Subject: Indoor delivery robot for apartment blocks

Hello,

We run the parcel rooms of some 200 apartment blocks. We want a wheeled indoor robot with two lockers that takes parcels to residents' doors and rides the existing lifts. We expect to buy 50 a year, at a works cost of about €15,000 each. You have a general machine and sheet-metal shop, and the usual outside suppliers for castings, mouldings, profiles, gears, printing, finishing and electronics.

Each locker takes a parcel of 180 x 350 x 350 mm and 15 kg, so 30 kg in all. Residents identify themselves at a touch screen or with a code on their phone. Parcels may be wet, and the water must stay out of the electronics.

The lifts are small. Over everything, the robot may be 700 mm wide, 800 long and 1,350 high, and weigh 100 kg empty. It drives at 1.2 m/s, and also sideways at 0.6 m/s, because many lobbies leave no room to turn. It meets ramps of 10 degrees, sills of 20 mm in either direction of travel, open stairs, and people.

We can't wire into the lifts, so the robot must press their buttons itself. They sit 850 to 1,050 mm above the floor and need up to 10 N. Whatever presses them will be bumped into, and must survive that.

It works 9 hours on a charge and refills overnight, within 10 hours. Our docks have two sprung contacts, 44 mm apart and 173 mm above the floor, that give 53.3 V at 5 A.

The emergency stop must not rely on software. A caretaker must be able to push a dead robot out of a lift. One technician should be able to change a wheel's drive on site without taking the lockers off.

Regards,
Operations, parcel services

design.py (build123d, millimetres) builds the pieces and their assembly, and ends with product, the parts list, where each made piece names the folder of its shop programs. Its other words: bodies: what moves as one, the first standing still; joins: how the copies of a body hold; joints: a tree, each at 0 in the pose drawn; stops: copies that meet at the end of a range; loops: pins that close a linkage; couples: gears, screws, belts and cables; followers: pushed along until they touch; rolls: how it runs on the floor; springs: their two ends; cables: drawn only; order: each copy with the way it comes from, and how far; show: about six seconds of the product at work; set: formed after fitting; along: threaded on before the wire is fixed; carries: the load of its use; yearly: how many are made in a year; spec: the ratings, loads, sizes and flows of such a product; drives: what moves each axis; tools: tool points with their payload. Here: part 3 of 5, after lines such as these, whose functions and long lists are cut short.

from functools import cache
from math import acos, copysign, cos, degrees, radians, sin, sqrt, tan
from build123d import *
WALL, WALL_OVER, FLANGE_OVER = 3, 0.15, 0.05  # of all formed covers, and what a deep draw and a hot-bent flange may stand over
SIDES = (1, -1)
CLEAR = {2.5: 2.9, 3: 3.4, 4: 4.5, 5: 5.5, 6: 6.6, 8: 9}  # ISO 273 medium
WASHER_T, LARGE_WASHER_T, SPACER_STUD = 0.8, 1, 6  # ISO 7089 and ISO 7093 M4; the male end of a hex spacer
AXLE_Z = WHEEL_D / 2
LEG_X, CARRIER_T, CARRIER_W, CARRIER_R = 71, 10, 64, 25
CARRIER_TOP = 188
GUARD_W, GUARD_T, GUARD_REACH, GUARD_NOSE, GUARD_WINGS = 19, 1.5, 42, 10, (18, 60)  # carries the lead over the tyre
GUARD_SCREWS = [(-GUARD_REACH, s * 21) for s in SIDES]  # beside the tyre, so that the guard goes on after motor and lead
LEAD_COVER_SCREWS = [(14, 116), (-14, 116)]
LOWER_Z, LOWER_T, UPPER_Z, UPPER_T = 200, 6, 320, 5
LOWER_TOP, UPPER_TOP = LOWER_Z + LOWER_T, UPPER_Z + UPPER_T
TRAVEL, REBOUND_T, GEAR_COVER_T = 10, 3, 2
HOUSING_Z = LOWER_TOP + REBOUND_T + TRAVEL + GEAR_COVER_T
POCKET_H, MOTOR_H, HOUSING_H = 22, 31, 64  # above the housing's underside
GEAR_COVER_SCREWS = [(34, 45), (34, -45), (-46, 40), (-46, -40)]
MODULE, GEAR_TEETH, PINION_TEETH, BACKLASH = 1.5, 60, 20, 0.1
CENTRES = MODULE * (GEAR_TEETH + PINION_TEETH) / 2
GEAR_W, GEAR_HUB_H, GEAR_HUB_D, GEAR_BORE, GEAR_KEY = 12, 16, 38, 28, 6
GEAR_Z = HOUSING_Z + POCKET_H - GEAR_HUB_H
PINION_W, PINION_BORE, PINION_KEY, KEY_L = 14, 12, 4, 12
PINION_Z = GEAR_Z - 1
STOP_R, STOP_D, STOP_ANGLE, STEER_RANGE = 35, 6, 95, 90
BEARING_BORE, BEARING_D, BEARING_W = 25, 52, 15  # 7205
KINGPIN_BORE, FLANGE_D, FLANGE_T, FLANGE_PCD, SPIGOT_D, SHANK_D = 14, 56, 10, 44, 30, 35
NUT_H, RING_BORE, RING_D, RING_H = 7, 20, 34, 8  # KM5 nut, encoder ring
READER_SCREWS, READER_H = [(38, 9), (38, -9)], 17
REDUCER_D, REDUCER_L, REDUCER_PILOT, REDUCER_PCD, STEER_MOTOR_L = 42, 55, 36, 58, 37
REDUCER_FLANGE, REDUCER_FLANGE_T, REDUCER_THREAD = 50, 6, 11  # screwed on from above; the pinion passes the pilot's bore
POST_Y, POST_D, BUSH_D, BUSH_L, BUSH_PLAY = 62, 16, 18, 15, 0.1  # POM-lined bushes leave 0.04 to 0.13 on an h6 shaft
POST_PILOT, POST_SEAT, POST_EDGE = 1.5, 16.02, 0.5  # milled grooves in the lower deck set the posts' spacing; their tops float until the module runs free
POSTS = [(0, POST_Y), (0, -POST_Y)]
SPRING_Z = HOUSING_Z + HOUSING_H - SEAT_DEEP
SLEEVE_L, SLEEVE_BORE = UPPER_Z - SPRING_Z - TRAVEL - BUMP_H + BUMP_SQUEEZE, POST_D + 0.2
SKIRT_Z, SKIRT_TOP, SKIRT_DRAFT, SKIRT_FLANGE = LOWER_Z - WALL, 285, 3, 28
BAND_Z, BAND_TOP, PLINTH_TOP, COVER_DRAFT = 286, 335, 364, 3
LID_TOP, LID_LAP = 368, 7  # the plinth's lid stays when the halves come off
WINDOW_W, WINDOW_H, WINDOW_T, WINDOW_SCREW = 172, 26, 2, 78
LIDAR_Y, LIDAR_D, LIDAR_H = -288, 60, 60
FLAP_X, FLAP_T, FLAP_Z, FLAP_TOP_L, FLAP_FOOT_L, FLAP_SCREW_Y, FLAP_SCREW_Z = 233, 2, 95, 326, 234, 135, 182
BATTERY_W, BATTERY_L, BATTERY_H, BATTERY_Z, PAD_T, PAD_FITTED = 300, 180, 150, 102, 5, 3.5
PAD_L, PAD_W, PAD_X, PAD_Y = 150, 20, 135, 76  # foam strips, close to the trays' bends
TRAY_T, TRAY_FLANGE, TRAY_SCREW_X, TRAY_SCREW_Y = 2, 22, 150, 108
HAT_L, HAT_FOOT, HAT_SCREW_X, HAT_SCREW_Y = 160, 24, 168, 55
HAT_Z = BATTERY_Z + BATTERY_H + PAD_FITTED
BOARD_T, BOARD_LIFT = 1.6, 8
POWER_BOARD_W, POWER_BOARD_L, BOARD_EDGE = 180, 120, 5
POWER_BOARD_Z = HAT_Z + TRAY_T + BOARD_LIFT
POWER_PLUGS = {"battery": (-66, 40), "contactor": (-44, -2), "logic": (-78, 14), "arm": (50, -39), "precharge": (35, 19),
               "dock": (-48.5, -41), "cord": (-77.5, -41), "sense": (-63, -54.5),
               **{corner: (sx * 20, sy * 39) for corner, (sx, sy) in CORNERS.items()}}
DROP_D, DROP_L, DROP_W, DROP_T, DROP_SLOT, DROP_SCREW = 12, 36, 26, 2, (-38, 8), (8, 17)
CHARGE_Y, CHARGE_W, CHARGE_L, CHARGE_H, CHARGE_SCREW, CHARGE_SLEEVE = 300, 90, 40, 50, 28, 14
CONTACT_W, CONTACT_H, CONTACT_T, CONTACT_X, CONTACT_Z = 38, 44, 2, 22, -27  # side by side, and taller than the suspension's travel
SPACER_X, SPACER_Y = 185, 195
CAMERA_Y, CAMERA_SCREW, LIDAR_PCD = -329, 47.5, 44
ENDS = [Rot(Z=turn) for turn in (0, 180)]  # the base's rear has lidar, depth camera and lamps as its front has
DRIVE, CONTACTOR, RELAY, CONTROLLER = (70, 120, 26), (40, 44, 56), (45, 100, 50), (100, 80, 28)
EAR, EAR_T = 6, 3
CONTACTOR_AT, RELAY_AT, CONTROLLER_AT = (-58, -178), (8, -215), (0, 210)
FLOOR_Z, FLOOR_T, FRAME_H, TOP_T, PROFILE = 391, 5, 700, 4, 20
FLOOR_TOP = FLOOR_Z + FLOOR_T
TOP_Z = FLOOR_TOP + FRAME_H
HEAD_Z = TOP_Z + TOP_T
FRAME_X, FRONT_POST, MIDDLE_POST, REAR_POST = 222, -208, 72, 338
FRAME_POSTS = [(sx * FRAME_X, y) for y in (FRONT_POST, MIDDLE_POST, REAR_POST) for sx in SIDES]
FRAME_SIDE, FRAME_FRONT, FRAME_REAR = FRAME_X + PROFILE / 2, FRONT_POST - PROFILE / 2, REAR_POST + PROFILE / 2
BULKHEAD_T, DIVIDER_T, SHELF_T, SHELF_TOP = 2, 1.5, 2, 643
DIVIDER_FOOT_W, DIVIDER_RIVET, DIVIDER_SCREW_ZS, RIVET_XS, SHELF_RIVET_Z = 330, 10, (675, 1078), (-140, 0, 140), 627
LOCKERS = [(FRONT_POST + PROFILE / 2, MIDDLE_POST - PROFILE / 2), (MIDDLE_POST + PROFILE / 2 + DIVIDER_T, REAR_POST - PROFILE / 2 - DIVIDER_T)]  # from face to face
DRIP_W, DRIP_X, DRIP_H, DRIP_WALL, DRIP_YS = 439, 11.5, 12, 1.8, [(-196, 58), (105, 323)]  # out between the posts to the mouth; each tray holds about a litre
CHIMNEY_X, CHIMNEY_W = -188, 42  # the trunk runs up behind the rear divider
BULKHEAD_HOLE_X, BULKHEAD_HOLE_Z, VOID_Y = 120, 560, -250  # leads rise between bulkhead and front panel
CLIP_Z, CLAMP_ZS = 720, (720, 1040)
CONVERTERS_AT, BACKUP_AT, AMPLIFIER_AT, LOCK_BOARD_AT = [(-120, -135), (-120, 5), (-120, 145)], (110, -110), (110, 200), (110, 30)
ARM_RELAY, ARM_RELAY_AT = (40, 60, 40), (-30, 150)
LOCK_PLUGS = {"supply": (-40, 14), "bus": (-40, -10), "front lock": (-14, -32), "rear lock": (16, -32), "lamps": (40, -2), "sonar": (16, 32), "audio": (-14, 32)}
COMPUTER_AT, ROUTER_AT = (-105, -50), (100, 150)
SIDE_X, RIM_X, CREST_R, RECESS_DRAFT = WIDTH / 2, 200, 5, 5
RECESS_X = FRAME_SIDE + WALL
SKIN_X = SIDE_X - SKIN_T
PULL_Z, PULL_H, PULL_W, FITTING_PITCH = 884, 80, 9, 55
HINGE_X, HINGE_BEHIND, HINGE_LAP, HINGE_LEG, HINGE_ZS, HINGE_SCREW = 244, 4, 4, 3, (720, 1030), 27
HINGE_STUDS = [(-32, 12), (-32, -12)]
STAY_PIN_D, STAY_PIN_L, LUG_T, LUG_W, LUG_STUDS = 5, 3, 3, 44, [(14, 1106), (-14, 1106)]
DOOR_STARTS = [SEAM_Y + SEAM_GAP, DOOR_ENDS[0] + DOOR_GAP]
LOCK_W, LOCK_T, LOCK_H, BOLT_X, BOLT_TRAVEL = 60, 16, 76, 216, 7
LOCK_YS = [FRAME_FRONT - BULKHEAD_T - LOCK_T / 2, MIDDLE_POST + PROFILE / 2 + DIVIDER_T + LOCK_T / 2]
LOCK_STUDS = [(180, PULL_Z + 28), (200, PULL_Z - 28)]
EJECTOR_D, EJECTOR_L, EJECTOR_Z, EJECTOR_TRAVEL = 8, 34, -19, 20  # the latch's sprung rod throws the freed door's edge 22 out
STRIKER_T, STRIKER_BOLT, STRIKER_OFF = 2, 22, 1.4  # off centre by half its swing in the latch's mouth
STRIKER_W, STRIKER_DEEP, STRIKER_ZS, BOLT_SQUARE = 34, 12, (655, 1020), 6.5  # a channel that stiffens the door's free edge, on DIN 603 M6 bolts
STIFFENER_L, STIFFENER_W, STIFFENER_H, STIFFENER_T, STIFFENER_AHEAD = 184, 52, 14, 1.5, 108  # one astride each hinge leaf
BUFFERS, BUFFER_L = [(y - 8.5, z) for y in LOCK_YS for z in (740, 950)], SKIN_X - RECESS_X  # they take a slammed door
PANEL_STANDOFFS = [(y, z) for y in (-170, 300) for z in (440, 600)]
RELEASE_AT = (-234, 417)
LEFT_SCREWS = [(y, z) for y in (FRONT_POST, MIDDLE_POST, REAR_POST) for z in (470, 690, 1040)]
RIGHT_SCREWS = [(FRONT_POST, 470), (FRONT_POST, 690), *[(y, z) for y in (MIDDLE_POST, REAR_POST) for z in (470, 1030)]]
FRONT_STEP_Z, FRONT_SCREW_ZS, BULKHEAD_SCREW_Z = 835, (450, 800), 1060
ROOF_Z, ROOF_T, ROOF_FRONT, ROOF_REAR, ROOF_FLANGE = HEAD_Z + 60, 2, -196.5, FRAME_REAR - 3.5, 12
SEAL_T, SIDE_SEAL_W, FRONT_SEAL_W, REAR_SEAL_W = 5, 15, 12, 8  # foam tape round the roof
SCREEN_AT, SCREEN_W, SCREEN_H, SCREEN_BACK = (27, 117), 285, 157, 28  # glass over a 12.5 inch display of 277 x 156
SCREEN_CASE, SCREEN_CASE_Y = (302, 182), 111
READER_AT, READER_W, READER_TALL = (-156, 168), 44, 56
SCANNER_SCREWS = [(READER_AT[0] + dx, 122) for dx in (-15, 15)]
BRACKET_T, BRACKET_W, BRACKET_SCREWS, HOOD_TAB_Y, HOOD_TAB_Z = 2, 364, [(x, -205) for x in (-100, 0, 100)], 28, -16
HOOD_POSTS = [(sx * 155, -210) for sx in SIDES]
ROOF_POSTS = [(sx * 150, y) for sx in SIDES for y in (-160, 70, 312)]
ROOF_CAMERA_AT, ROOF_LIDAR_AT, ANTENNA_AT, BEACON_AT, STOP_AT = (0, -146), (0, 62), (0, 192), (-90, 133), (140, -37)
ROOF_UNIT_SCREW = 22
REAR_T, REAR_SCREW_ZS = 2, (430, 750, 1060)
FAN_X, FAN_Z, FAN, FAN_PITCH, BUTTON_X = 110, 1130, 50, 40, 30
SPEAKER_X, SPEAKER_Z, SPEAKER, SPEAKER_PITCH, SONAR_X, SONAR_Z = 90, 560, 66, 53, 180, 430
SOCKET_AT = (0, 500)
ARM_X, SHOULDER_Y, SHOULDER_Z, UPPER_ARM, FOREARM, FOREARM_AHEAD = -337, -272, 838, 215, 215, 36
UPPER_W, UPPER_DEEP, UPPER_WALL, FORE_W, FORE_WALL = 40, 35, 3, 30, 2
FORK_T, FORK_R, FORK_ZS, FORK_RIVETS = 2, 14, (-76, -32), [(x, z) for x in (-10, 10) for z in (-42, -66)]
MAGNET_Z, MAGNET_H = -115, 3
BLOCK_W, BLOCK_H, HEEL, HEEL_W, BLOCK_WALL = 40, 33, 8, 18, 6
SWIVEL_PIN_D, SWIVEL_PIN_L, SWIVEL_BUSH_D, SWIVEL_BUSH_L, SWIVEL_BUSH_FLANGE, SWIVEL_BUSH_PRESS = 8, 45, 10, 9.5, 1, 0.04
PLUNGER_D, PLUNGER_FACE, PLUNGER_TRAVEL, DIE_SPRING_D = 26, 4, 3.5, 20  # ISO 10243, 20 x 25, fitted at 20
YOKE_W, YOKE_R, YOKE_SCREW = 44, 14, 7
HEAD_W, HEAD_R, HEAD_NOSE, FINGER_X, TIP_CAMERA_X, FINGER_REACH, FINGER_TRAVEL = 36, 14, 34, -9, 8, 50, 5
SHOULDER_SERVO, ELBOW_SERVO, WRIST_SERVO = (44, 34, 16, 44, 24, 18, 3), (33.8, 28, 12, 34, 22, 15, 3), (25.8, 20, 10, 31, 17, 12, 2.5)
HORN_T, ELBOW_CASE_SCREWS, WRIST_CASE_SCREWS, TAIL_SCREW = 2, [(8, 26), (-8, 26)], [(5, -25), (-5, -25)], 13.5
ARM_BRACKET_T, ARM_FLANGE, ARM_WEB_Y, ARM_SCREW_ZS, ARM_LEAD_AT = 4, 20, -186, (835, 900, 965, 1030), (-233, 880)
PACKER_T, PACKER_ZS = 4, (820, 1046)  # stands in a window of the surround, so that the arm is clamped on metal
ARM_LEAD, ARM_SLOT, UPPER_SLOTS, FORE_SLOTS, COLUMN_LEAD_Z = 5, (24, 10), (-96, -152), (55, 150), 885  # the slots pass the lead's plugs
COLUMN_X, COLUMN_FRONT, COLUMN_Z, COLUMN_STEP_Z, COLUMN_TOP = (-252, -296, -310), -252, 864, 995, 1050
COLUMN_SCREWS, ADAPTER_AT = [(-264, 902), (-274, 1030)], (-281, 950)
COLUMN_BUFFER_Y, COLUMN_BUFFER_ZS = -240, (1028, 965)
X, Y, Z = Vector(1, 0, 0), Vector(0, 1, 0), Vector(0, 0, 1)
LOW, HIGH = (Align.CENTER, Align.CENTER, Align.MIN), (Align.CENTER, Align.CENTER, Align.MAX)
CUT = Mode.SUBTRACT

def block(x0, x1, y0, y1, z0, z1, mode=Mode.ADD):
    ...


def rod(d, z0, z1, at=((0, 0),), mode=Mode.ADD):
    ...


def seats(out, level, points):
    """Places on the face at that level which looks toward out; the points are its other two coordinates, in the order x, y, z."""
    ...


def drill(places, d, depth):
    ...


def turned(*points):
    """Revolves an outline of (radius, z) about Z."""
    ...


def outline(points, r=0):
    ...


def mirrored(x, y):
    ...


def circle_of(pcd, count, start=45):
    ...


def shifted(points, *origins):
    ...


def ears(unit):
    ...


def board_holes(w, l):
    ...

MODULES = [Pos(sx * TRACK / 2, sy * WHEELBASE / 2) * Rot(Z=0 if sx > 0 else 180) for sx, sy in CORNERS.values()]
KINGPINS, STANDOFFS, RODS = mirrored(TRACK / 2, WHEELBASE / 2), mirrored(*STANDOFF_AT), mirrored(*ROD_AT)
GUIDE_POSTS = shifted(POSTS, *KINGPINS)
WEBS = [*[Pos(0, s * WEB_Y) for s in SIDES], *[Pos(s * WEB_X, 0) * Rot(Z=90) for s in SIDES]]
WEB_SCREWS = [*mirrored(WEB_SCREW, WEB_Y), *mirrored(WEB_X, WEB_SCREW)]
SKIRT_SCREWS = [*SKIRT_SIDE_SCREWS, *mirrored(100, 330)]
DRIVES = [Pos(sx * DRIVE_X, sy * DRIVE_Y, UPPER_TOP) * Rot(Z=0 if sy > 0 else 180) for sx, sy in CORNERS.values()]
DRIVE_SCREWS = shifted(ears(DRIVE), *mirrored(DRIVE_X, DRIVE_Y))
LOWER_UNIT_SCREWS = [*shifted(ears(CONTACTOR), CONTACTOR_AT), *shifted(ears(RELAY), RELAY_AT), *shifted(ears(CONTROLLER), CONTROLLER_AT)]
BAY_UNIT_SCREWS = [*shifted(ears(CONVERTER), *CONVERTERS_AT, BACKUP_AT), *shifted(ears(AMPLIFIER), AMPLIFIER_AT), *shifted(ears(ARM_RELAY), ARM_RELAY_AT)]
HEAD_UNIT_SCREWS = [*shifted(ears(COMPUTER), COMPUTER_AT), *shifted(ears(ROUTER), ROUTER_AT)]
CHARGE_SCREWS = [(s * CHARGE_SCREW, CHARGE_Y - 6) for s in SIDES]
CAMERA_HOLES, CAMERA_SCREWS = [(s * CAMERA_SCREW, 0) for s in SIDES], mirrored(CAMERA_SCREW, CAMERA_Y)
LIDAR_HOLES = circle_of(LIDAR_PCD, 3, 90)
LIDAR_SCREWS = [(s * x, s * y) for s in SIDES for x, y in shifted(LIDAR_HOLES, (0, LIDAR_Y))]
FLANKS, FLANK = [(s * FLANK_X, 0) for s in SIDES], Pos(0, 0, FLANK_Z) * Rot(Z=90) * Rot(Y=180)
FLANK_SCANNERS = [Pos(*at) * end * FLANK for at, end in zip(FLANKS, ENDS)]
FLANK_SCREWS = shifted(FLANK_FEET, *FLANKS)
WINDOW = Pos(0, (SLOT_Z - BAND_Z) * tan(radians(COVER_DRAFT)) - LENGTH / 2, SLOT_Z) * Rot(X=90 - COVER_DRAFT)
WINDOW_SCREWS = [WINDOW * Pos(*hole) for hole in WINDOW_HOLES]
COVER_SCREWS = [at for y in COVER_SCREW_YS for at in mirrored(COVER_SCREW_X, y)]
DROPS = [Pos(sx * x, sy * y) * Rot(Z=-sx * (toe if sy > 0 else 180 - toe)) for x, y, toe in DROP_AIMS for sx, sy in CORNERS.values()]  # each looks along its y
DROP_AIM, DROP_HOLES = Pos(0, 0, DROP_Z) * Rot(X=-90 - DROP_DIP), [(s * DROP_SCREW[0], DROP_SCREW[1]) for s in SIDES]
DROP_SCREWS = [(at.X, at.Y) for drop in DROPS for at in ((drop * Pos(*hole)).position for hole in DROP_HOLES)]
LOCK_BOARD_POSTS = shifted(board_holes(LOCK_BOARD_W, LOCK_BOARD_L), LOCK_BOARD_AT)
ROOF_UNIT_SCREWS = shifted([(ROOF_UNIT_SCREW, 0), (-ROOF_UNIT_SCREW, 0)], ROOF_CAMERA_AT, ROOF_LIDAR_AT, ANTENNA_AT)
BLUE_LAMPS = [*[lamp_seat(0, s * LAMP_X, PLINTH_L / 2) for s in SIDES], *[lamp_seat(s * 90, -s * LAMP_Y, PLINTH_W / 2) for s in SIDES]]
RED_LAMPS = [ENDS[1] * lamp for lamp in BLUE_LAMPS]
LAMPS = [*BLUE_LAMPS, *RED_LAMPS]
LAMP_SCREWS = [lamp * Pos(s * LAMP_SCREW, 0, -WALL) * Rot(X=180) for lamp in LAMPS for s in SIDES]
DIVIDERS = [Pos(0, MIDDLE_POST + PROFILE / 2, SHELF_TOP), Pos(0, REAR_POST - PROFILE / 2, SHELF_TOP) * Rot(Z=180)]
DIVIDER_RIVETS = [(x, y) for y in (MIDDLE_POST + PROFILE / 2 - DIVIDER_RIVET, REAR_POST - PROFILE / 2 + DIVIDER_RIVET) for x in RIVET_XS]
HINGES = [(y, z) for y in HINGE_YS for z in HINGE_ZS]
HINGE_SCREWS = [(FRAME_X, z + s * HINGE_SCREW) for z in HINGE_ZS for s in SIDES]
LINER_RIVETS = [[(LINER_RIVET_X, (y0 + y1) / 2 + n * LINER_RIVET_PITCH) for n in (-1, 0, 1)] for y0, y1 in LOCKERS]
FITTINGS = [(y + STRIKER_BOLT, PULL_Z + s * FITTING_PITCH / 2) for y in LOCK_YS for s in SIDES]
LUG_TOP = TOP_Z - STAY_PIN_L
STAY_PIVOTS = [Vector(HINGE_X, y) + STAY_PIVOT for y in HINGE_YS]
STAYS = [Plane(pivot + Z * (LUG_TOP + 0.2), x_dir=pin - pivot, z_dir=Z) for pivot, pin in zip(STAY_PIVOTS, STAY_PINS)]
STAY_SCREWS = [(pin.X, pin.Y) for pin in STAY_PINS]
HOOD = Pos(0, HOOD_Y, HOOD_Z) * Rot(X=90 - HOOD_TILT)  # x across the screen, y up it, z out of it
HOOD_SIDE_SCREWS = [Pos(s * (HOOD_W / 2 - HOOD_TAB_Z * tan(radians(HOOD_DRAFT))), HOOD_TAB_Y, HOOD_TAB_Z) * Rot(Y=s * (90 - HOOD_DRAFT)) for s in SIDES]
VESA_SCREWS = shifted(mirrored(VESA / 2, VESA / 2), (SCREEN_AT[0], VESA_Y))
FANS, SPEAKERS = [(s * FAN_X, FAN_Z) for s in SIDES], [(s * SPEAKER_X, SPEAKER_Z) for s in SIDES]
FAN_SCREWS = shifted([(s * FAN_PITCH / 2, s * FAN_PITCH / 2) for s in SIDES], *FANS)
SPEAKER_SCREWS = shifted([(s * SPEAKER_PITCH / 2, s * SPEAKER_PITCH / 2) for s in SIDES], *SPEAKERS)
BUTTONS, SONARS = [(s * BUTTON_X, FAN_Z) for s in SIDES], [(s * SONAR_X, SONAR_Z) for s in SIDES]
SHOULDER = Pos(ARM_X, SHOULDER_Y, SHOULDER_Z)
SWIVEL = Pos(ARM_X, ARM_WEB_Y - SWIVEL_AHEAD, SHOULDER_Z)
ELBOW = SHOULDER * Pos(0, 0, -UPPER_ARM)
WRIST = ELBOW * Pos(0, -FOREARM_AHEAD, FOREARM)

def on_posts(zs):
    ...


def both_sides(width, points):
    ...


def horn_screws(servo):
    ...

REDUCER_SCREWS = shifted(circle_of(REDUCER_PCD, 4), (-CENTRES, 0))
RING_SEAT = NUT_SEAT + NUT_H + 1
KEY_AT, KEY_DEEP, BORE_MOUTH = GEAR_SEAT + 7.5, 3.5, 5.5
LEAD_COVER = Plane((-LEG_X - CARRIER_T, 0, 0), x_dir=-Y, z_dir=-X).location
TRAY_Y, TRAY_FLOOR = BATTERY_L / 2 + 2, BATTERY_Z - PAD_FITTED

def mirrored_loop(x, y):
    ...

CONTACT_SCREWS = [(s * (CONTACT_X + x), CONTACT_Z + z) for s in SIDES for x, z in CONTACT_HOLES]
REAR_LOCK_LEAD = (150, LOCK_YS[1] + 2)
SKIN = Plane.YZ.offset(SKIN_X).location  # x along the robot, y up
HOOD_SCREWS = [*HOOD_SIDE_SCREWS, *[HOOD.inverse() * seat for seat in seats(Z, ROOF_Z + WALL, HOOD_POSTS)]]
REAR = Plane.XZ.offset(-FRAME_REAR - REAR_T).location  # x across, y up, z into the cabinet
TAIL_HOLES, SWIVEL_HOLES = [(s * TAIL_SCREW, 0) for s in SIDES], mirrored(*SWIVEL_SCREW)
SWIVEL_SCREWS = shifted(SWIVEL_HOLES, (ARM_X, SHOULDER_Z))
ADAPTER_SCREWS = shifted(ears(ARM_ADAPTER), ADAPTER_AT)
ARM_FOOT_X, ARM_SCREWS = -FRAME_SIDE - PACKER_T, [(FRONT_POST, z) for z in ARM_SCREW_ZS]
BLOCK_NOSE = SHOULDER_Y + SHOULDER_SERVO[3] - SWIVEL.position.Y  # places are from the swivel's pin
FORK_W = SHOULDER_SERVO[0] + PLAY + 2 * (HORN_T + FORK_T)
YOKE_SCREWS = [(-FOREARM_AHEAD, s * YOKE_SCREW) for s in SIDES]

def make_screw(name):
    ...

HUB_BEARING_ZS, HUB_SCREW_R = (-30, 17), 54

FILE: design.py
def make_encoder_reader():
    with BuildPart() as reader:
        block(27, 44, -14, 14, 0, READER_H)
        block(RING_D / 2 + 0.3, 27, -8, 8, NUT_H + 1, READER_H)
        rod(3.2, 0, READER_H, READER_SCREWS, CUT)
    return reader.part


def make_steering_reducer():
    with BuildPart() as case:
        extrude(outline(mirrored_loop(REDUCER_FLANGE / 2, REDUCER_FLANGE / 2), 4), amount=REDUCER_FLANGE_T)
        rod(REDUCER_D, 0, REDUCER_L)
        rod(REDUCER_PILOT, -2, 0)
        rod(15.1, -2, 20, mode=CUT)
        rod(CLEAR[4], 0, REDUCER_FLANGE_T, circle_of(REDUCER_PCD, 4), CUT)
    return case.part


def make_steering_motor():
    with BuildPart() as motor:
        turned((0, 0), (21.5, 0), (21.5, 25), (20, 26), (20, STEER_MOTOR_L - 1), (19, STEER_MOTOR_L), (0, STEER_MOTOR_L))
    return motor.part


MOTOR_Z = HOUSING_Z + MOTOR_H
SHAFT_END = PINION_Z + 0.5 - MOTOR_Z
SHAFT_KEY_AT = PINION_Z + PINION_W / 2 - MOTOR_Z


def make_steering_shaft():
    r, shoulder = PINION_BORE / 2 - 0.01, PINION_Z + PINION_W - MOTOR_Z
    with BuildPart() as shaft:
        turned((2, SHAFT_END), (r - 0.4, SHAFT_END), (r, SHAFT_END + 0.4), (r, shoulder), (7.5, shoulder), (7.5, 19.9), (0, 19.9), (0, SHAFT_END + 11), (2, SHAFT_END + 11))
        with BuildSketch(Plane.XZ.offset(-PINION_BORE / 2)):
            with Locations((0, SHAFT_KEY_AT)):
                SlotOverall(KEY_L, PINION_KEY, rotation=90)
        extrude(amount=2.5, mode=CUT)
    return shaft.part


# Bought electrics

def unit(size, fins=True):
    """A case on two ears, with a strip of keyed sockets at each end."""
    w, l, h = size
    with BuildPart() as case:
        block(-w / 2, w / 2, -l / 2, l / 2, 0, h)
        fillet(case.edges().filter_by(Axis.Z), 3)
        block(2 - w / 2, w / 2 - 2, -l / 2 - 4, l / 2 + 4, h / 2 - 5, h / 2 + 5)
        with Locations(*ears(size)):
            Box(2 * EAR + 1, 12, EAR_T, align=LOW)
        rod(CLEAR[4], 0, EAR_T, ears(size), CUT)
        if fins:
            with Locations((0, 0, h)):
                with GridLocations(12, 0, w // 12 - 1, 1):
                    Box(7, l, 10, mode=CUT)
    return case.part


DRIVE_SOCKETS = (-36, 30)


def make_servo_drive():
    w, _, h = DRIVE
    with BuildPart() as drive:
        add(unit(DRIVE))
        with Locations(*[(0, y, h / 2) for y in DRIVE_SOCKETS]):
            Box(w + 8, 14, 10)
    return drive.part


def control_unit(size):
    """With two more strips of sockets on top."""
    w, _, h = size
    with BuildPart() as controller:
        add(unit(size, fins=False))
        with Locations((0, 20, h), (0, -20, h)):
            Box(w - 10, 12, 4, align=LOW)
    return controller.part


def rounded_box(w, l, h, r, holes=(), m=3, z=0):
    with BuildPart() as part:
        extrude(Pos(0, 0, z) * outline(mirrored_loop(w / 2, l / 2), r), amount=h, dir=Z)
        if holes:
            rod(m, z, z + 8, holes, CUT)
    return part.part


def make_lidar():
    r = LIDAR_D / 2
    with BuildPart() as lidar:
        turned((0, 0), (r, 0), (r, 38), (r - 5, 42), (r - 7, LIDAR_H - 2), (r - 9, LIDAR_H), (0, LIDAR_H))
        rod(3, 0, 8, LIDAR_HOLES, CUT)
    return lidar.part


def make_depth_camera():
    with BuildPart() as camera:
        with BuildSketch(Plane.XZ):
            with Locations((0, -13)):
                RectangleRounded(124, 26, 10)
        extrude(amount=13, both=True)
        rod(4, -8, 0, CAMERA_HOLES, CUT)
    return camera.part


def make_depth_camera_glass():
    with BuildPart() as glass:
        with BuildSketch(Plane.XZ.offset(13)):
            with Locations((0, -9)):
                SlotOverall(112, 13)
        extrude(amount=0.6)
    return glass.part


def barrel(d, length, flange_d, flange_h):
    """A threaded barrel under a flange."""
    with BuildPart() as part:
        turned((0, -length), (d / 2, -length), (d / 2, 0), (flange_d / 2, 0), (flange_d / 2, flange_h - 0.6), (flange_d / 2 - 0.6, flange_h), (0.36 * d, flange_h), (0.36 * d, flange_h - 0.4), (0, flange_h - 0.4))
    return part.part


def make_release_lock():
    with BuildPart() as lock:
        add(barrel(16, 24, 19, 1.5))
        block(-3.5, 3.5, -0.8, 0.8, -6, 2, CUT)
    return lock.part


def cap(d, z0, z1, edge):
    with BuildPart() as part:
        rod(d, z0, z1)
        fillet(part.edges().group_by(Axis.Z)[-1], edge)
    return part.part


ROOF_UNIT_HOLES = [(s * ROOF_UNIT_SCREW, 0) for s in SIDES]


def make_roof_camera():
    with BuildPart() as camera:
        add(rounded_box(74, 36, 36, 5, ROOF_UNIT_HOLES))
        fillet(camera.edges().group_by(Axis.Z)[-1], 3)
        with Locations(*seats(-Y, -18, [(0, 23)])):
            Cylinder(6, 2.5, align=LOW)
    return camera.part


def make_roof_camera_face():
    with BuildPart() as face:
        with BuildSketch(Plane.XZ.offset(18)):
            with Locations((0, 20)):
                RectangleRounded(60, 25, 4)
            with Locations((0, 23)):
                Circle(6, mode=CUT)
        extrude(amount=1.5)
    return face.part


def make_roof_lidar():
    with BuildPart() as lidar:
        turned((0, 0), (35, 0), (35, 10), (28, 10), (28, 20), (34, 20), (34, 37), (31, 40), (0, 40))
        rod(3, 0, 8, ROOF_UNIT_HOLES, CUT)
    return lidar.part


def make_screen():
    with BuildPart() as screen:
        with Locations((SCREEN_AT[0], SCREEN_CASE_Y)):
            add(rounded_box(*SCREEN_CASE, SCREEN_BACK - WALL - 0.5, 6, z=-SCREEN_BACK))
        with Locations(SCREEN_AT):
            add(rounded_box(SCREEN_W, SCREEN_H, WALL + 0.5, 3, z=-WALL - 0.5))
        rod(4, -SCREEN_BACK, 8 - SCREEN_BACK, VESA_SCREWS, CUT)  # VESA 75
    return screen.part


def make_code_reader():
    x, y = READER_AT
    with BuildPart() as reader:
        block(x - 25, x + 25, y - 56, y + 31, -SCREEN_BACK, -WALL - 0.5)
        fillet(reader.edges().filter_by(Axis.Z), 6)
        rod(4, -SCREEN_BACK, 8 - SCREEN_BACK, SCANNER_SCREWS, CUT)
    return reader.part


def make_fan():
    with BuildPart() as fan:
        add(rounded_box(FAN, FAN, 15, 4))
        rod(FAN - 4, 0, 15, mode=CUT)
        rod(22, 2, 15)
        block(-FAN / 2 + 1, FAN / 2 - 1, -1.5, 1.5, 13, 15)
        with PolarLocations(15.5, 7):
            with Locations(Pos(0, 0, 7) * Rot(X=40)):
                Box(11, 10, 1)
        rod(2.3, 0, 15, mirrored(FAN_PITCH / 2, FAN_PITCH / 2), CUT)
    return fan.part


def make_speaker():
    with BuildPart() as speaker:
        add(rounded_box(SPEAKER, SPEAKER, 8, 6))
        turned((0, 8), (30, 8), (20, 17), (20, 28), (0, 28))
        Cone(28, 10, 9, align=LOW, mode=CUT)
        rod(2.3, 0, 8, mirrored(SPEAKER_PITCH / 2, SPEAKER_PITCH / 2), CUT)
    return speaker.part


def make_hinge_base():  # its leg is screwed on inside the locker
    front, post = -HINGE_BEHIND - HINGE_LEG, FRAME_X - HINGE_X
    with BuildPart() as base:
        block(post - PROFILE / 2, -4.2, front, -HINGE_BEHIND, -35, 35)
        for z in (13, -20):
            block(-7, 0, front, 0, z, z + 7)
            rod(7.6, z, z + 7)
        rod(4, -13, 13)
        drill(seats(-Y, front, [(post, s * HINGE_SCREW) for s in SIDES]), CLEAR[4], HINGE_LEG)
    return base.part


def make_hinge_leaf():
    face = SKIN_X - HINGE_X
    with BuildPart() as leaf:
        rod(7.6, -12.9, 12.9)
        block(0.5, face, -24, 0, -12.9, 12.9)
        block(0.5, face, -40, -24, -19, 19)
        rod(4.08, -13, 13, mode=CUT)
        drill(seats(X, face, HINGE_STUDS), CLEAR[4], face)
    return leaf.part


LOCK_HOLES = shifted(LOCK_STUDS, (-BOLT_X, -PULL_Z))
EJECTOR, EJECTOR_COLLAR = seats(X, SKIN_X - STRIKER_DEEP - BOLT_X, [(0, EJECTOR_Z)])[0], 4  # its tip bears on the striker's flange


def make_lock_case():
    mouth = FRAME_SIDE - 2 - BOLT_X
    with BuildPart() as case:
        block(mouth - LOCK_W, mouth, -LOCK_T / 2, LOCK_T / 2, -LOCK_H / 2, LOCK_H / 2)
        block(-16, mouth, -4, 4, -13, 13, CUT)
        block(-3.05, 3.05, -3.55, 3.55, 13, 22, CUT)
        block(-5.05, 5.05, -3.55, 3.55, 22, 27 + BOLT_TRAVEL, CUT)
        drill(seats(Y, LOCK_T / 2, LOCK_HOLES), CLEAR[4], LOCK_T)
        drill([EJECTOR], EJECTOR_D + 0.1, EJECTOR_L)
        drill([EJECTOR * Pos(0, 0, EJECTOR_COLLAR + EJECTOR_TRAVEL - EJECTOR_L)], EJECTOR_D + 2.1, EJECTOR_COLLAR + EJECTOR_TRAVEL + 1)
    return case.part


def make_lock_ejector():
    with BuildPart() as ejector:
        add(cap(EJECTOR_D, -EJECTOR_L, 0, 0.5))
        rod(EJECTOR_D + 2, -EJECTOR_L, EJECTOR_COLLAR - EJECTOR_L)
    return ejector.part


def make_lock_bolt():
    with BuildPart() as bolt:
        extrude(Plane.XZ * outline([(-3, 5), (0, 5), (3, 8), (3, 22), (5, 22), (5, 27), (-5, 27), (-5, 22), (-3, 22)]), amount=3.5, both=True)
    return bolt.part


# Bought parts of the arm

def servo_case(servo, side_holes=(), tail_holes=()):
    """The axis is x, the tail points to +z."""
    w, t, nose, tail, horn, _, m = servo
    with BuildPart() as case:
        block(-w / 2, w / 2, -t / 2, t / 2, -nose, tail)
        fillet(case.edges().filter_by(Axis.X), 3)
        Cylinder(4.03, w, rotation=(0, 90, 0), mode=CUT)
        drill(both_sides(w, [(0, 0)]), horn + 1, 3.05)
        if side_holes:
            drill(both_sides(w, side_holes), m, 7)
        if tail_holes:
            drill(seats(Z, tail, tail_holes), 4, 10)
    return case.part


def servo_horn(servo):
    """Horn, shaft and idler."""
    w, _, _, _, horn, _, m = servo
    with BuildPart() as part:
        Cylinder(4, w, rotation=(0, 90, 0))
        with Locations(*both_sides(w + 2 * HORN_T, [(0, 0)])):
            Cylinder(horn / 2, HORN_T + 3, align=HIGH)
        drill(both_sides(w + 2 * HORN_T, horn_screws(servo)), m, HORN_T + 3)
    return part.part


def make_swivel_bush():
    """Its flange stands on z = 0."""
    with BuildPart() as bush:
        rod(SWIVEL_BUSH_D + SWIVEL_BUSH_PRESS, SWIVEL_BUSH_FLANGE - SWIVEL_BUSH_L, 0)
        rod(SWIVEL_BUSH_D + 5, 0, SWIVEL_BUSH_FLANGE)
        rod(SWIVEL_PIN_D + 0.05, -SWIVEL_BUSH_L, SWIVEL_BUSH_FLANGE, mode=CUT)
    return bush.part

def make_swivel_pin():
    with BuildPart() as pin:
        rod(SWIVEL_PIN_D, 0, SWIVEL_PIN_L)
        chamfer(pin.edges().filter_by(GeomType.CIRCLE), 0.8)
    return pin.part


def cable_bush(bore, hole, wall=WALL):
    """With a barb behind the wall."""
    r = hole / 2 + 0.15
    with BuildPart() as bush:
        turned((bore / 2, 1.5), (r + 1, 1.5), (r + 1.5, 0), (r, 0), (r, -wall), (r + 0.4, -wall), (r - 0.6, -wall - 1.5), (bore / 2, -wall - 1.5))
    return bush.part


def oval_grommet(wall):
    with BuildPart() as grommet:
        for grow, z0, z1, mode in ((3, 0, 1.5, Mode.ADD), (0.3, -wall, 0, Mode.ADD), (1.1, -wall - 1, -wall, Mode.ADD), (-2.5, -wall - 1, 1.5, CUT)):
            with BuildSketch(Plane.XY.offset(z0)):
                SlotOverall(ARM_SLOT[0] + grow, ARM_SLOT[1] + grow)
            extrude(amount=z1 - z0, mode=mode)
    return grommet.part


def make_touch_switch():
    with BuildPart() as body:
        turned((0, -16), (5, -16), (5, 0), (2.03, 0), (2.03, -2), (3.5, -2), (3.5, -4 - FINGER_TRAVEL), (0, -4 - FINGER_TRAVEL))
    return body.part


def make_finger():
    with BuildPart() as finger:
        add(cap(13, FINGER_TRAVEL + 0.5, FINGER_REACH - HEAD_NOSE, 5))
        rod(4, -2, FINGER_TRAVEL + 0.5)
        rod(6.9, -4, -2)
    return finger.part


def make_tip_camera():
    with BuildPart() as camera:
        block(-7, 7, -7, 7, -16, 0)
        Cone(5, 3, 2, align=LOW)
    return camera.part


# Where the copies stand

def in_modules(*places):
    return [module * place for module in MODULES for place in places]


def up(level, points):
    return seats(Z, level, points)


def down(level, points):
    return seats(-Z, level, points)


def under(frame, places):
    return [frame * place for place in places]


ORIGIN = [Location()]
HUB = Pos(0, 0, AXLE_Z) * Rot(Y=90)
STEER_MOTOR = Pos(-CENTRES, 0, MOTOR_Z)
MESH = Rot(Z=180 / PINION_TEETH)
HOUSING_TOP, GEAR_COVER_Z = HOUSING_Z + HOUSING_H, HOUSING_Z - GEAR_COVER_T
BEARINGS = in_modules(Pos(0, 0, HOUSING_Z + POCKET_H), Pos(0, 0, HOUSING_TOP - BEARING_W))
ROOF_TOP, REAR_FACE, BULKHEAD_FACE = ROOF_Z + ROOF_T, FRAME_REAR + REAR_T, FRAME_FRONT - BULKHEAD_T
LOCK_BOARD_Z = FLOOR_TOP + BOARD_LIFT
FLAP_SCREWS = [(s * FLAP_SCREW_Y, FLAP_SCREW_Z) for s in SIDES]
LOCKS = [Pos(BOLT_X, y, PULL_Z) for y in LOCK_YS]
HINGE_PLACES = [Pos(HINGE_X, y, z) for y, z in HINGES]
STUDS, STAY_STUDS = shifted(HINGE_STUDS, *HINGES), shifted(LUG_STUDS, *[(pivot.Y, 0) for pivot in STAY_PIVOTS])
FINGER = WRIST * seats(-Y, -HEAD_NOSE, [(FINGER_X, 0)])[0]

# Screws: standard and size, and the seats of their heads. Those that clamp metal, and all nuts, are set with medium thread locker.
# Those through ABS or polycarbonate go in dry, with a nylon patch and a large washer
SCREWS = {
    "Reducer screw": ("ISO4762 M4x14", in_modules(*up(MOTOR_Z + REDUCER_FLANGE_T, REDUCER_SCREWS))),
    "Pinion screw": ("ISO7380 M4x10", in_modules(*down(PINION_Z - 1.5, [(-CENTRES, 0)]))),
    "Gear cover screw": ("ISO7380 M4x10", in_modules(*down(GEAR_COVER_Z, GEAR_COVER_SCREWS))),
    "Encoder screw": ("ISO4762 M3x25", in_modules(*up(HOUSING_TOP + READER_H, READER_SCREWS))),
    "Carrier screw": ("ISO7380 M6x20", in_modules(*down(CARRIER_TOP - CARRIER_T, circle_of(FLANGE_PCD, 4)))),
    "Lead guard screw": ("ISO7380 M4x8", in_modules(*down(CARRIER_TOP - CARRIER_T - GUARD_T, GUARD_SCREWS))),
    "Lead cover screw": ("ISO7380 M4x12", in_modules(*seats(-X, -LEG_X - CARRIER_T - 4, LEAD_COVER_SCREWS))),
    "Guide foot screw": ("ISO10642 M6x16", down(LOWER_Z, GUIDE_POSTS)),
    "Guide top screw": ("ISO7380 M6x16", up(UPPER_TOP, GUIDE_POSTS)),
    "Web foot screw": ("ISO10642 M5x16", down(LOWER_Z, WEB_SCREWS)),
    "Web top screw": ("ISO7380 M5x16", up(UPPER_TOP, WEB_SCREWS)),
    "Skirt screw": ("ISO7380 M4x10", down(SKIRT_Z - LARGE_WASHER_T, SKIRT_SCREWS)),
    "Battery tray screw": ("ISO7380 M5x8", down(LOWER_Z - TRAY_T, mirrored(TRAY_SCREW_X, TRAY_SCREW_Y))),
    "Power tray screw": ("ISO7380 M5x8", up(LOWER_TOP + TRAY_T, mirrored(HAT_SCREW_X, HAT_SCREW_Y))),
    "Power board screw": ("ISO7380 M3x6", up(POWER_BOARD_Z + BOARD_T, board_holes(POWER_BOARD_W, POWER_BOARD_L))),
    "Base unit screw": ("ISO7380 M4x8", up(LOWER_TOP + EAR_T, LOWER_UNIT_SCREWS)),
    "Drive screw": ("ISO7380 M4x8", up(UPPER_TOP + EAR_T, DRIVE_SCREWS)),
    "Drop bracket screw": ("ISO7380 M4x6", up(LOWER_TOP + DROP_T, DROP_SCREWS)),
    "Charge block screw": ("ISO7380 M4x12", down(LOWER_Z - 6, CHARGE_SCREWS)),
    "Contact screw": ("TAPPING 2.9x9.5", seats(Y, CHARGE_Y + CHARGE_L / 2 + CONTACT_T, shifted(CONTACT_SCREWS, (0, LOWER_Z)))),
    "Lidar screw": ("ISO7380 M3x10", down(UPPER_Z, LIDAR_SCREWS)),
    "Depth camera screw": ("ISO7380 M4x10", up(UPPER_TOP, CAMERA_SCREWS)),
    "Standoff foot screw": ("ISO7380 M8x20", down(UPPER_Z, STANDOFFS)),
    "Standoff top screw": ("ISO7380 M8x20", up(FLOOR_TOP, STANDOFFS)),
    "Rod foot screw": ("ISO7380 M6x16", down(UPPER_Z, RODS)),
    "Rod top screw": ("ISO7380 M6x16", up(FLOOR_TOP, RODS)),
    "Scanner screw": ("ISO7380 M3x8", [flank * Pos(*at, -TRAY_T) * Rot(X=180) for flank in FLANK_SCANNERS for at in LIDAR_HOLES]),
    "Scanner bracket screw": ("ISO7380 M4x8", down(TRAY_FLOOR - TRAY_T, FLANK_SCREWS)),
    "Window screw": ("ISO7380 M3x8", [end * seat for end in ENDS for seat in WINDOW_SCREWS]),
    "Flap screw": ("ISO7380 M4x8", both_sides(2 * (FLAP_X + FLAP_T), FLAP_SCREWS)),
    "Lamp screw": ("TAPPING 2.9x9.5", LAMP_SCREWS),
    "Base cover screw": ("ISO7380 M4x10", up(BAND_TOP + LARGE_WASHER_T, COVER_SCREWS)),
    "Plinth lid screw": ("ISO7380 M4x10", up(LID_TOP + LARGE_WASHER_T, mirrored(SPACER_X, SPACER_Y))),
    "Post foot screw": ("ISO7380 M5x16", down(FLOOR_Z, FRAME_POSTS)),
    "Post top screw": ("ISO7380 M5x16", up(HEAD_Z, FRAME_POSTS)),
    "Bay unit screw": ("ISO7380 M4x8", up(FLOOR_TOP + EAR_T, BAY_UNIT_SCREWS)),
    "Lock board screw": ("ISO7380 M3x6", up(LOCK_BOARD_Z + BOARD_T, LOCK_BOARD_POSTS)),
    "Head unit screw": ("ISO7380 M4x8", up(HEAD_Z + EAR_T + WASHER_T, HEAD_UNIT_SCREWS)),
    "Bulkhead screw": ("ISO7380 M4x8", seats(-Y, BULKHEAD_FACE - WASHER_T, on_posts([BULKHEAD_SCREW_Z]))),
    "Front panel screw": ("ISO7380 M4x10", seats(-Y, BULKHEAD_FACE - WALL - FLANGE_OVER - LARGE_WASHER_T, on_posts(FRONT_SCREW_ZS))),
    "Divider screw": ("ISO7380 M4x6", [seat for s, y in zip(SIDES, LOCKERS[1]) for seat in seats(Y * s, y, on_posts(DIVIDER_SCREW_ZS))]),
    "Left surround screw": ("ISO7380 M4x8", seats(X, RECESS_X + LARGE_WASHER_T, LEFT_SCREWS)),
    "Right surround screw": ("SECURITY M4x8", seats(-X, -RECESS_X - LARGE_WASHER_T, RIGHT_SCREWS)),
    "Front hinge screw": ("ISO7380 M4x8", seats(-Y, LOCKERS[0][1] - HINGE_LEG, HINGE_SCREWS)),
    "Rear hinge screw": ("ISO7380 M4x10", seats(-Y, LOCKERS[1][1] - HINGE_LEG, HINGE_SCREWS)),
    "Lower panel screw": ("ISO7380 M4x10", seats(-X, FRAME_SIDE, PANEL_STANDOFFS)),
    "Screen screw": ("ISO7380 M4x8", under(HOOD, down(-SCREEN_BACK - BRACKET_T, [*VESA_SCREWS, *SCANNER_SCREWS]))),
    "Screen bracket screw": ("ISO7380 M4x6", up(HEAD_Z + BRACKET_T, BRACKET_SCREWS)),
    "Hood screw": ("ISO7380 M4x10", under(HOOD, [seat * Pos(0, 0, WALL_OVER + LARGE_WASHER_T) for seat in HOOD_SCREWS])),
    "Roof screw": ("ISO7380 M4x8", up(ROOF_TOP, ROOF_POSTS)),
    "Roof unit screw": ("ISO7380 M3x8", down(ROOF_Z, ROOF_UNIT_SCREWS)),
    "Rear cover screw": ("SECURITY M4x8", seats(Y, REAR_FACE + WASHER_T, on_posts(REAR_SCREW_ZS))),
    "Rear unit screw": ("TAPPING 2.9x9.5", seats(Y, REAR_FACE, [*FAN_SCREWS, *SPEAKER_SCREWS])),
    "Arm bracket screw": ("ISO7380 M4x12", seats(-X, ARM_FOOT_X - ARM_BRACKET_T, ARM_SCREWS)),
    "Adapter screw": ("ISO7380 M4x8", seats(-Y, ARM_WEB_Y - EAR_T - WASHER_T, ADAPTER_SCREWS)),
    "Column screw": ("TAPPING 2.9x13", seats(Y, ARM_WEB_Y + ARM_BRACKET_T, COLUMN_SCREWS)),
    "Shoulder screw": ("ISO4762 M4x14", under(SWIVEL, seats(Y, BLOCK_NOSE + BLOCK_WALL, TAIL_HOLES))),
    "Swivel screw": ("ISO7380 M4x16", seats(Y, ARM_WEB_Y + ARM_BRACKET_T, SWIVEL_SCREWS)),
    "Shoulder horn screw": ("ISO7380 M3x6", under(SHOULDER, both_sides(FORK_W, horn_screws(SHOULDER_SERVO)))),
    "Elbow case screw": ("ISO7380 M3x8", under(ELBOW, both_sides(UPPER_W, ELBOW_CASE_SCREWS))),
    "Elbow horn screw": ("ISO7380 M3x6", under(ELBOW, both_sides(YOKE_W, horn_screws(ELBOW_SERVO)))),
    "Yoke screw": ("ISO4762 M4x45", under(ELBOW, seats(-X, -YOKE_W / 2 - WASHER_T, YOKE_SCREWS))),
    "Wrist case screw": ("ISO7380 M2.5x6", under(WRIST, both_sides(FORE_W, WRIST_CASE_SCREWS))),
    "Wrist horn screw": ("ISO7380 M2.5x6", under(WRIST, both_sides(HEAD_W, horn_screws(WRIST_SERVO)))),
}
# Screws that go into slot nuts, and what they clamp on the post
CLAMPED = {"Bulkhead screw": BULKHEAD_T + WASHER_T, "Front panel screw": BULKHEAD_T + WALL + FLANGE_OVER + LARGE_WASHER_T, "Divider screw": DIVIDER_T,
           "Left surround screw": WALL + LARGE_WASHER_T, "Right surround screw": WALL + LARGE_WASHER_T, "Front hinge screw": HINGE_LEG,
           "Rear hinge screw": DIVIDER_T + HINGE_LEG, "Rear cover screw": REAR_T + WASHER_T, "Arm bracket screw": PACKER_T + ARM_BRACKET_T}
WASHERS = {**{f"{name} washer": WASHER_T for name in ("Head unit", "Bulkhead", "Rear cover", "Adapter", "Yoke")},
           **{f"{name} washer": LARGE_WASHER_T for name in ("Skirt", "Base cover", "Plinth lid", "Front panel", "Left surround", "Right surround", "Hood")}}

PLACES = {
    **{name: places for name, (_, places) in SCREWS.items()},
    **{washer: [seat * Pos(0, 0, -t) for seat in SCREWS[washer.replace("washer", "screw")][1]] for washer, t in WASHERS.items()},
    "Slot nut": [seat * Pos(0, 0, -stack) for name, stack in CLAMPED.items() for seat in SCREWS[name][1]],
    # wheel modules
    "Steering housing": in_modules(Pos(0, 0, HOUSING_Z)),
    "Guide bush": in_modules(*up(HOUSING_Z, POSTS), *up(SPRING_Z - BUSH_L, POSTS)),
    "Kingpin bearing outer": BEARINGS,
    "Kingpin bearing inner": BEARINGS,
    "Steering reducer": in_modules(STEER_MOTOR),
    "Steering motor": in_modules(STEER_MOTOR * Pos(0, 0, REDUCER_L)),
    "Steering shaft": in_modules(STEER_MOTOR * MESH),
    "Pinion key": in_modules(STEER_MOTOR * MESH * Pos(0, PINION_BORE / 2 - 2.5, SHAFT_KEY_AT)),
    "Steering pinion": in_modules(Pos(-CENTRES, 0, PINION_Z) * MESH),
    "Pinion washer": in_modules(*down(PINION_Z, [(-CENTRES, 0)])),
    "Kingpin": in_modules(Pos(0, 0, CARRIER_TOP)),
    "V-ring": in_modules(Pos(0, 0, GEAR_COVER_Z)),
    "Gear cover": in_modules(Pos(0, 0, GEAR_COVER_Z)),
    "Gear key": in_modules(Pos(0, GEAR_BORE / 2 - KEY_DEEP, CARRIER_TOP + KEY_AT)),
    "Steering gear": in_modules(Pos(0, 0, GEAR_Z)),
    "Stop pin": in_modules(Pos(STOP_R, 0, GEAR_Z)),
    "Lock nut": in_modules(Pos(0, 0, HOUSING_TOP)),
    "Encoder ring": in_modules(Pos(0, 0, CARRIER_TOP + RING_SEAT)),
    "Encoder reader": in_modules(Pos(0, 0, HOUSING_TOP)),
    "Wheel carrier": MODULES,
    "Lead guard": in_modules(Pos(0, 0, CARRIER_TOP - CARRIER_T - GUARD_T)),
    "Lead cover": in_modules(LEAD_COVER),
    "Axle nut": in_modules(*seats(-X, -LEG_X - CARRIER_T, [(0, AXLE_Z)])),
    **{name: in_modules(HUB) for name in ("Hub axle", "Hub stator", "Hub shell", "Tyre")},
    "Hub magnet ring": in_modules(HUB * Pos(0, 0, -8)),
    "Hub brake": in_modules(HUB * Pos(0, 0, -19.5)),
    "Hub encoder": in_modules(HUB * Pos(0, 0, 11)),
    "Hub bearing": in_modules(*[HUB * Pos(0, 0, z) for z in HUB_BEARING_ZS]),
    "Guide post": in_modules(*up(LOWER_TOP - POST_PILOT, POSTS)),
    "Rebound washer": in_modules(*up(LOWER_TOP, POSTS)),
    "Suspension spring": in_modules(*up(SPRING_Z, POSTS)),
    "Stop sleeve": in_modules(*down(UPPER_Z, POSTS)),
    "Bump ring": in_modules(*down(UPPER_Z - SLEEVE_L, POSTS)),
    # base
    "Lower deck": [Pos(0, 0, LOWER_Z)],
    "Upper deck": [Pos(0, 0, UPPER_Z)],
    "Deck web": [web * Pos(0, 0, (LOWER_TOP + UPPER_Z) / 2) * Rot(X=90) for web in WEBS],
    "Battery": [Pos(0, 0, BATTERY_Z)],
    "Battery pad": [*[Pos(0, s * PAD_Y, BATTERY_Z - PAD_FITTED) for s in SIDES], *[Pos(s * PAD_X, 0, HAT_Z - PAD_T) * Rot(Z=90) for s in SIDES]],
    "Board standoff": up(HAT_Z, board_holes(POWER_BOARD_W, POWER_BOARD_L)),
    "Board support": up(HAT_Z + TRAY_T, [(0, 0)]),  # under the fuses
    "Power board": [Pos(0, 0, POWER_BOARD_Z)],
    "Contactor": up(LOWER_TOP, [CONTACTOR_AT]),
    "Safety relay": up(LOWER_TOP, [RELAY_AT]),
    "Motion controller": up(LOWER_TOP, [CONTROLLER_AT]),
    "Drop bracket": DROPS,
    "Drop sensor": [drop * DROP_AIM for drop in DROPS],
    "Drop sensor nut": [drop * DROP_AIM * Pos(0, 0, -DROP_T) * Rot(X=180) for drop in DROPS],
    "Charge block": [Pos(0, CHARGE_Y, LOWER_Z)],
    "Charge contact": [Plane((s * CONTACT_X, CHARGE_Y + CHARGE_L / 2, LOWER_Z + CONTACT_Z), x_dir=X * s, z_dir=Y).location for s in SIDES],
    "Servo drive": DRIVES,
    "Lidar": [end * Pos(0, LIDAR_Y, UPPER_TOP) for end in ENDS],
    **{name: [end * Pos(0, CAMERA_Y, UPPER_Z) for end in ENDS] for name in ("Depth camera", "Depth camera glass")},
    "Cover standoff": up(UPPER_Z, COVER_SCREWS),
    "Plinth lid": [Pos(0, 0, LID_TOP - WALL)],
    "Cover spacer": up(UPPER_TOP, mirrored(SPACER_X, SPACER_Y)),
    "Cabinet standoff": up(UPPER_TOP, STANDOFFS),
    "Corner rod": up(UPPER_TOP, RODS),
    "Flank scanner": FLANK_SCANNERS,
    "Scanner bracket": [Pos(*at) * end for at, end in zip(FLANKS, ENDS)],
    "Scanner bracket nut": up(TRAY_FLOOR + TRAY_T, FLANK_SCREWS),
    "Camera window": [end * WINDOW * Pos(0, 0, -WALL - WINDOW_T) for end in ENDS],
    "Window nut": [end * seat * Pos(0, 0, -WALL - WINDOW_T) * Rot(X=180) for end in ENDS for seat in WINDOW_SCREWS],
    **{name: ENDS for name in ("Skirt", "Base cover")},
    "Side flap": [end * Plane.YZ.offset(FLAP_X).location for end in ENDS],
    "Flap nut": [seat for s in SIDES for seat in seats(X * -s, s * (FLAP_X - TRAY_T), FLAP_SCREWS)],
    "Blue lens": BLUE_LAMPS,
    "Red lens": RED_LAMPS,
    "Lamp strip": LAMPS,
    # cabinet
    **{name: ORIGIN for name in ("Battery tray", "Power tray", "Front bulkhead", "Shelf", "Front liner", "Rear liner", "Left surround", "Right surround", "Front panel",
                                 "Arm packer", "Arm bracket", "Column cover")},
    **{name: [Pos(DRIP_X, sum(ys) / 2, SHELF_TOP)] for name, ys in zip(("Front drip tray", "Rear drip tray"), DRIP_YS)},
    "Cabinet floor": [Pos(0, 0, FLOOR_Z)],
    "Cable duct": down(FLOOR_TOP + 2, [(0, 0)]),
    "Frame post": up(FLOOR_TOP, FRAME_POSTS),
    "Top plate": [Pos(0, 0, TOP_Z)],
    "Divider": DIVIDERS,
    "Divider rivet": up(SHELF_TOP + DIVIDER_T, DIVIDER_RIVETS),
    "Shelf rivet": seats(-Y, BULKHEAD_FACE, [(x, SHELF_RIVET_Z) for x in RIVET_XS]),
    "Liner foot rivet": down(SHELF_TOP - SHELF_T, sum(LINER_RIVETS, [])),
    "Liner top rivet": up(HEAD_Z, sum(LINER_RIVETS, [])),
    "Grommet": [*seats(-Y, BULKHEAD_FACE, [(s * BULKHEAD_HOLE_X, BULKHEAD_HOLE_Z) for s in SIDES]), *up(SHELF_TOP, [REAR_LOCK_LEAD])],
    "Cable clip": seats(-Y, BULKHEAD_FACE, [(s * BULKHEAD_HOLE_X, CLIP_Z) for s in SIDES]),
    "Trunk clamp": seats(Y, REAR_POST - PROFILE / 2, [(CHIMNEY_X + 1, z) for z in CLAMP_ZS]),
    "Arm lead bush": seats(-X, -RECESS_X, [ARM_LEAD_AT]),
    "Deck grommet": down(LOWER_Z, FLANKS),
    **{name: up(FLOOR_TOP, [at]) for name, at in zip(("Brake converter", "Logic converter", "Arm converter"), CONVERTERS_AT)},
    "Back-up battery": up(FLOOR_TOP, [BACKUP_AT]),
    "Arm relay": up(FLOOR_TOP, [ARM_RELAY_AT]),
    "Amplifier": up(FLOOR_TOP, [AMPLIFIER_AT]),
    "Lock board spacer": up(FLOOR_TOP, LOCK_BOARD_POSTS),
    "Lock board": up(LOCK_BOARD_Z, [LOCK_BOARD_AT]),
    "Computer": up(HEAD_Z, [COMPUTER_AT]),
    "Router": up(HEAD_Z, [ROUTER_AT]),
    "Lock case": LOCKS,
    "Lock bolt": LOCKS,
    "Lock ejector": [lock * EJECTOR for lock in LOCKS],
    "Lock stud": [*seats(-Y, FRAME_FRONT, LOCK_STUDS), *seats(Y, MIDDLE_POST + PROFILE / 2, LOCK_STUDS)],
    "Lock case nut": [seat for s, y in zip(SIDES, LOCK_YS) for seat in seats(Y * -s, y - s * LOCK_T / 2, LOCK_STUDS)],
    "Hinge base": HINGE_PLACES,
    "Hinge leaf": HINGE_PLACES,
    **{name: [SKIN] for name in ("Front door", "Rear door", "Lower panel")},
    "Hinge stud": seats(-X, SIDE_X, STUDS),
    "Hinge nut": seats(-X, HINGE_X + 0.5, STUDS),
    "Door stiffener": seats(-X, SKIN_X, shifted([(-STIFFENER_AHEAD, 0)], *HINGES)),
    "Door pull": [SKIN * Pos(y, PULL_Z) for y in DOOR_STARTS],
    "Striker": [Pos(SKIN_X, y, PULL_Z) for y in LOCK_YS],
    "Striker bolt": seats(X, SIDE_X, FITTINGS),
    "Striker washer": seats(-X, SKIN_X - STRIKER_T, FITTINGS),
    "Striker nut": seats(-X, SKIN_X - STRIKER_T - 1.6, FITTINGS),
    "Door buffer": seats(-X, SKIN_X, BUFFERS),
    "Stay lug": [Pos(pivot) for pivot in STAY_PIVOTS],
    "Lug stud": seats(-X, SIDE_X, STAY_STUDS),
    "Lug nut": seats(-X, SKIN_X - LUG_T, STAY_STUDS),
    "Door stay": [stay.location for stay in STAYS],
    "Stay pivot": [Pos(pivot + Z * LUG_TOP) for pivot in STAY_PIVOTS],
    "Stay pin": down(TOP_Z, STAY_SCREWS),
    "Panel standoff": seats(-X, SIDE_X, PANEL_STANDOFFS),
    "Release lock": seats(X, SIDE_X, [RELEASE_AT]),
    "Panel nut": [*seats(-X, SKIN_X, [RELEASE_AT]), *down(ROOF_Z, [BEACON_AT]), *seats(-Y, FRAME_REAR, [*BUTTONS, *SONARS, SOCKET_AT])],
    **{name: [HOOD] for name in ("Screen hood", "Screen bracket", "Screen", "Code reader")},
    "Code reader window": [HOOD * Pos(*READER_AT, -WALL - 0.5)],
    "Hood nut": [HOOD * seat * Pos(0, 0, -WALL - BRACKET_T) * Rot(X=180) for seat in HOOD_SIDE_SCREWS],
    "Roof spacer": up(HEAD_Z, [*HOOD_POSTS, *ROOF_POSTS]),
    "Roof": [Pos(0, 0, ROOF_Z)],
    "Side seal": up(ROOF_TOP, [(s * (RIM_X + 1.5 - SIDE_SEAL_W / 2), (ROOF_FRONT + ROOF_REAR) / 2) for s in SIDES]),
    "Front seal": seats(-Y, ROOF_FRONT, [(0, ROOF_TOP + 1 - FRONT_SEAL_W / 2)]),
    "Rear seal": seats(-Y, FRAME_REAR, [(0, ROOF_TOP + 2 - REAR_SEAL_W / 2)]),
    **{name: up(ROOF_TOP, [ROOF_CAMERA_AT]) for name in ("Roof camera", "Roof camera face")},
    "Roof lidar": up(ROOF_TOP, [ROOF_LIDAR_AT]),
    "Roof lidar window": up(ROOF_TOP + 10, [ROOF_LIDAR_AT]),
    "Antenna": up(ROOF_TOP, [ANTENNA_AT]),
    **{name: up(ROOF_TOP, [BEACON_AT]) for name in ("Beacon", "Beacon lens")},
    **{name: up(ROOF_TOP, [STOP_AT]) for name in ("Stop button", "Stop button head")},
    "Stop button nut": down(ROOF_Z, [STOP_AT]),
    "Rear cover": [REAR],
    "Fan": [REAR * Pos(x, z, REAR_T) for x, z in FANS],
    "Speaker": [REAR * Pos(x, z, REAR_T) for x, z in SPEAKERS],
    **{name: seats(Y, REAR_FACE, [at]) for name, at in zip(("Push button", "Release switch"), BUTTONS)},
    "Ultrasonic sensor": seats(Y, REAR_FACE, SONARS),
    "Charge socket": seats(Y, REAR_FACE, [SOCKET_AT]),
    # arm
    "Arm adapter": [Plane.XZ.offset(-ARM_WEB_Y).location * Pos(*ADAPTER_AT)],
    "Column buffer": [seats(-X, x, [(COLUMN_BUFFER_Y, z)])[0] for x, z in zip(COLUMN_X[1:], COLUMN_BUFFER_ZS)],
    **{name: [SWIVEL] for name in ("Swivel housing", "Shoulder block")},
    "Swivel pin": [SWIVEL * Pos(0, 0, -SWIVEL_PIN_L / 2)],
    "Swivel bush": under(SWIVEL, [*up(BLOCK_H / 2, [(0, 0)]), *down(-BLOCK_H / 2, [(0, 0)])]),
    "Swivel plunger": under(SWIVEL, seats(Y, HEEL, [(0, 0)])),

    "Swivel spring": under(SWIVEL, seats(Y, HEEL + PLUNGER_FACE, [(0, 0)])),
    "Shoulder servo": [SHOULDER * Rot(X=-90)],
    **{name: [SHOULDER] for name in ("Shoulder horn", "Shoulder fork", "Upper link")},
    "Fork rivet": under(SHOULDER, seats(Y, UPPER_DEEP / 2 + FORK_T, FORK_RIVETS)),
    "Parking magnet": under(SHOULDER, seats(-Y, -UPPER_DEEP / 2, [(0, MAGNET_Z)])),
    "Magnet keeper": under(SHOULDER, seats(Y, FORE_W / 2 - FOREARM_AHEAD, [(0, MAGNET_Z)])),
    **{name: [ELBOW] for name in ("Elbow servo", "Elbow horn", "Elbow yoke")},
    "Forearm": [ELBOW * Pos(0, -FOREARM_AHEAD)],
    "Wrist servo": [WRIST * Rot(X=180)],
    **{name: [WRIST] for name in ("Wrist horn", "Wrist head")},
    **{name: [FINGER] for name in ("Touch switch", "Finger")},
    "Link grommet": under(SHOULDER, seats(-X, -UPPER_W / 2, [(0, z) for z in UPPER_SLOTS])),
    "Forearm grommet": under(ELBOW, seats(-X, -FORE_W / 2, [(-FOREARM_AHEAD, z) for z in FORE_SLOTS])),
    "Tip camera": under(WRIST, seats(-Y, -HEAD_NOSE, [(TIP_CAMERA_X, 0)])),
}


def copies(name, part=None):
    part = part or make_screw(SCREWS[name][0])
    return [place * part for place in PLACES[name]]


# Harness

def cable(d, *way, finish="black rubber", bend=3.2, flexes=False):
    """The way lists corners, each on the body last named; they are rounded to so many diameters. A lead that flexes passes from body to body within a bend."""
    body, corners = "frame", []
    for step in way:
        if isinstance(step, str):
            body = step
        else:
            corners.append((body, step.position if isinstance(step, Location) else Vector(step)))
    legs = [b - a for (_, a), (_, b) in zip(corners, corners[1:])]
    through = [(*corners[0], legs[0])]
    for (last, _), (body, at), before, after in zip(corners, corners[1:], legs, legs[1:]):
        back = bend * d * tan(radians(before.get_angle(after)) / 2)
        through += [(last if flexes else body, at - before.normalized() * back, before), (body, at + after.normalized() * back, after)] if back > 0.01 else [(body, at, after)]
    through.append((*corners[-1], legs[-1]))
    return {"d": d, "finish": finish, "through": [[body, xyz(at), xyz(leg.normalized())] for body, at, leg in through]}


def xyz(v):
    return [round(c, 3) for c in v]


def port(unit, at, level, end, across=0, lead=24):
    """From a socket at one end of a unit, straight out."""
    x, y, z = at[0] + across, at[1] + end * (unit[1] / 2 + 4), level + unit[2] / 2
    return [(x, y, z), (x, y + end * lead, z)]


def rise(points, z):
    return [*points, (*points[-1][:2], z)]


def power_plug(name, z):
    return rise([(*POWER_PLUGS[name], POWER_BOARD_Z + BOARD_T)], z)


def lock_plug(name, z, dx=0, dy=0):
    x, y = shifted([LOCK_PLUGS[name]], LOCK_BOARD_AT)[0]
    return rise([(x + dx, y + dy, LOCK_BOARD_Z + BOARD_T)], z)


def controller_port(x, end, z):
    return rise([(x, CONTROLLER_AT[1] + 20 * end, LOWER_TOP + CONTROLLER[2] + 4)], z)


def duct(x, y, z0, z1):
    return [(x, y, z0), (x, y, z1)]
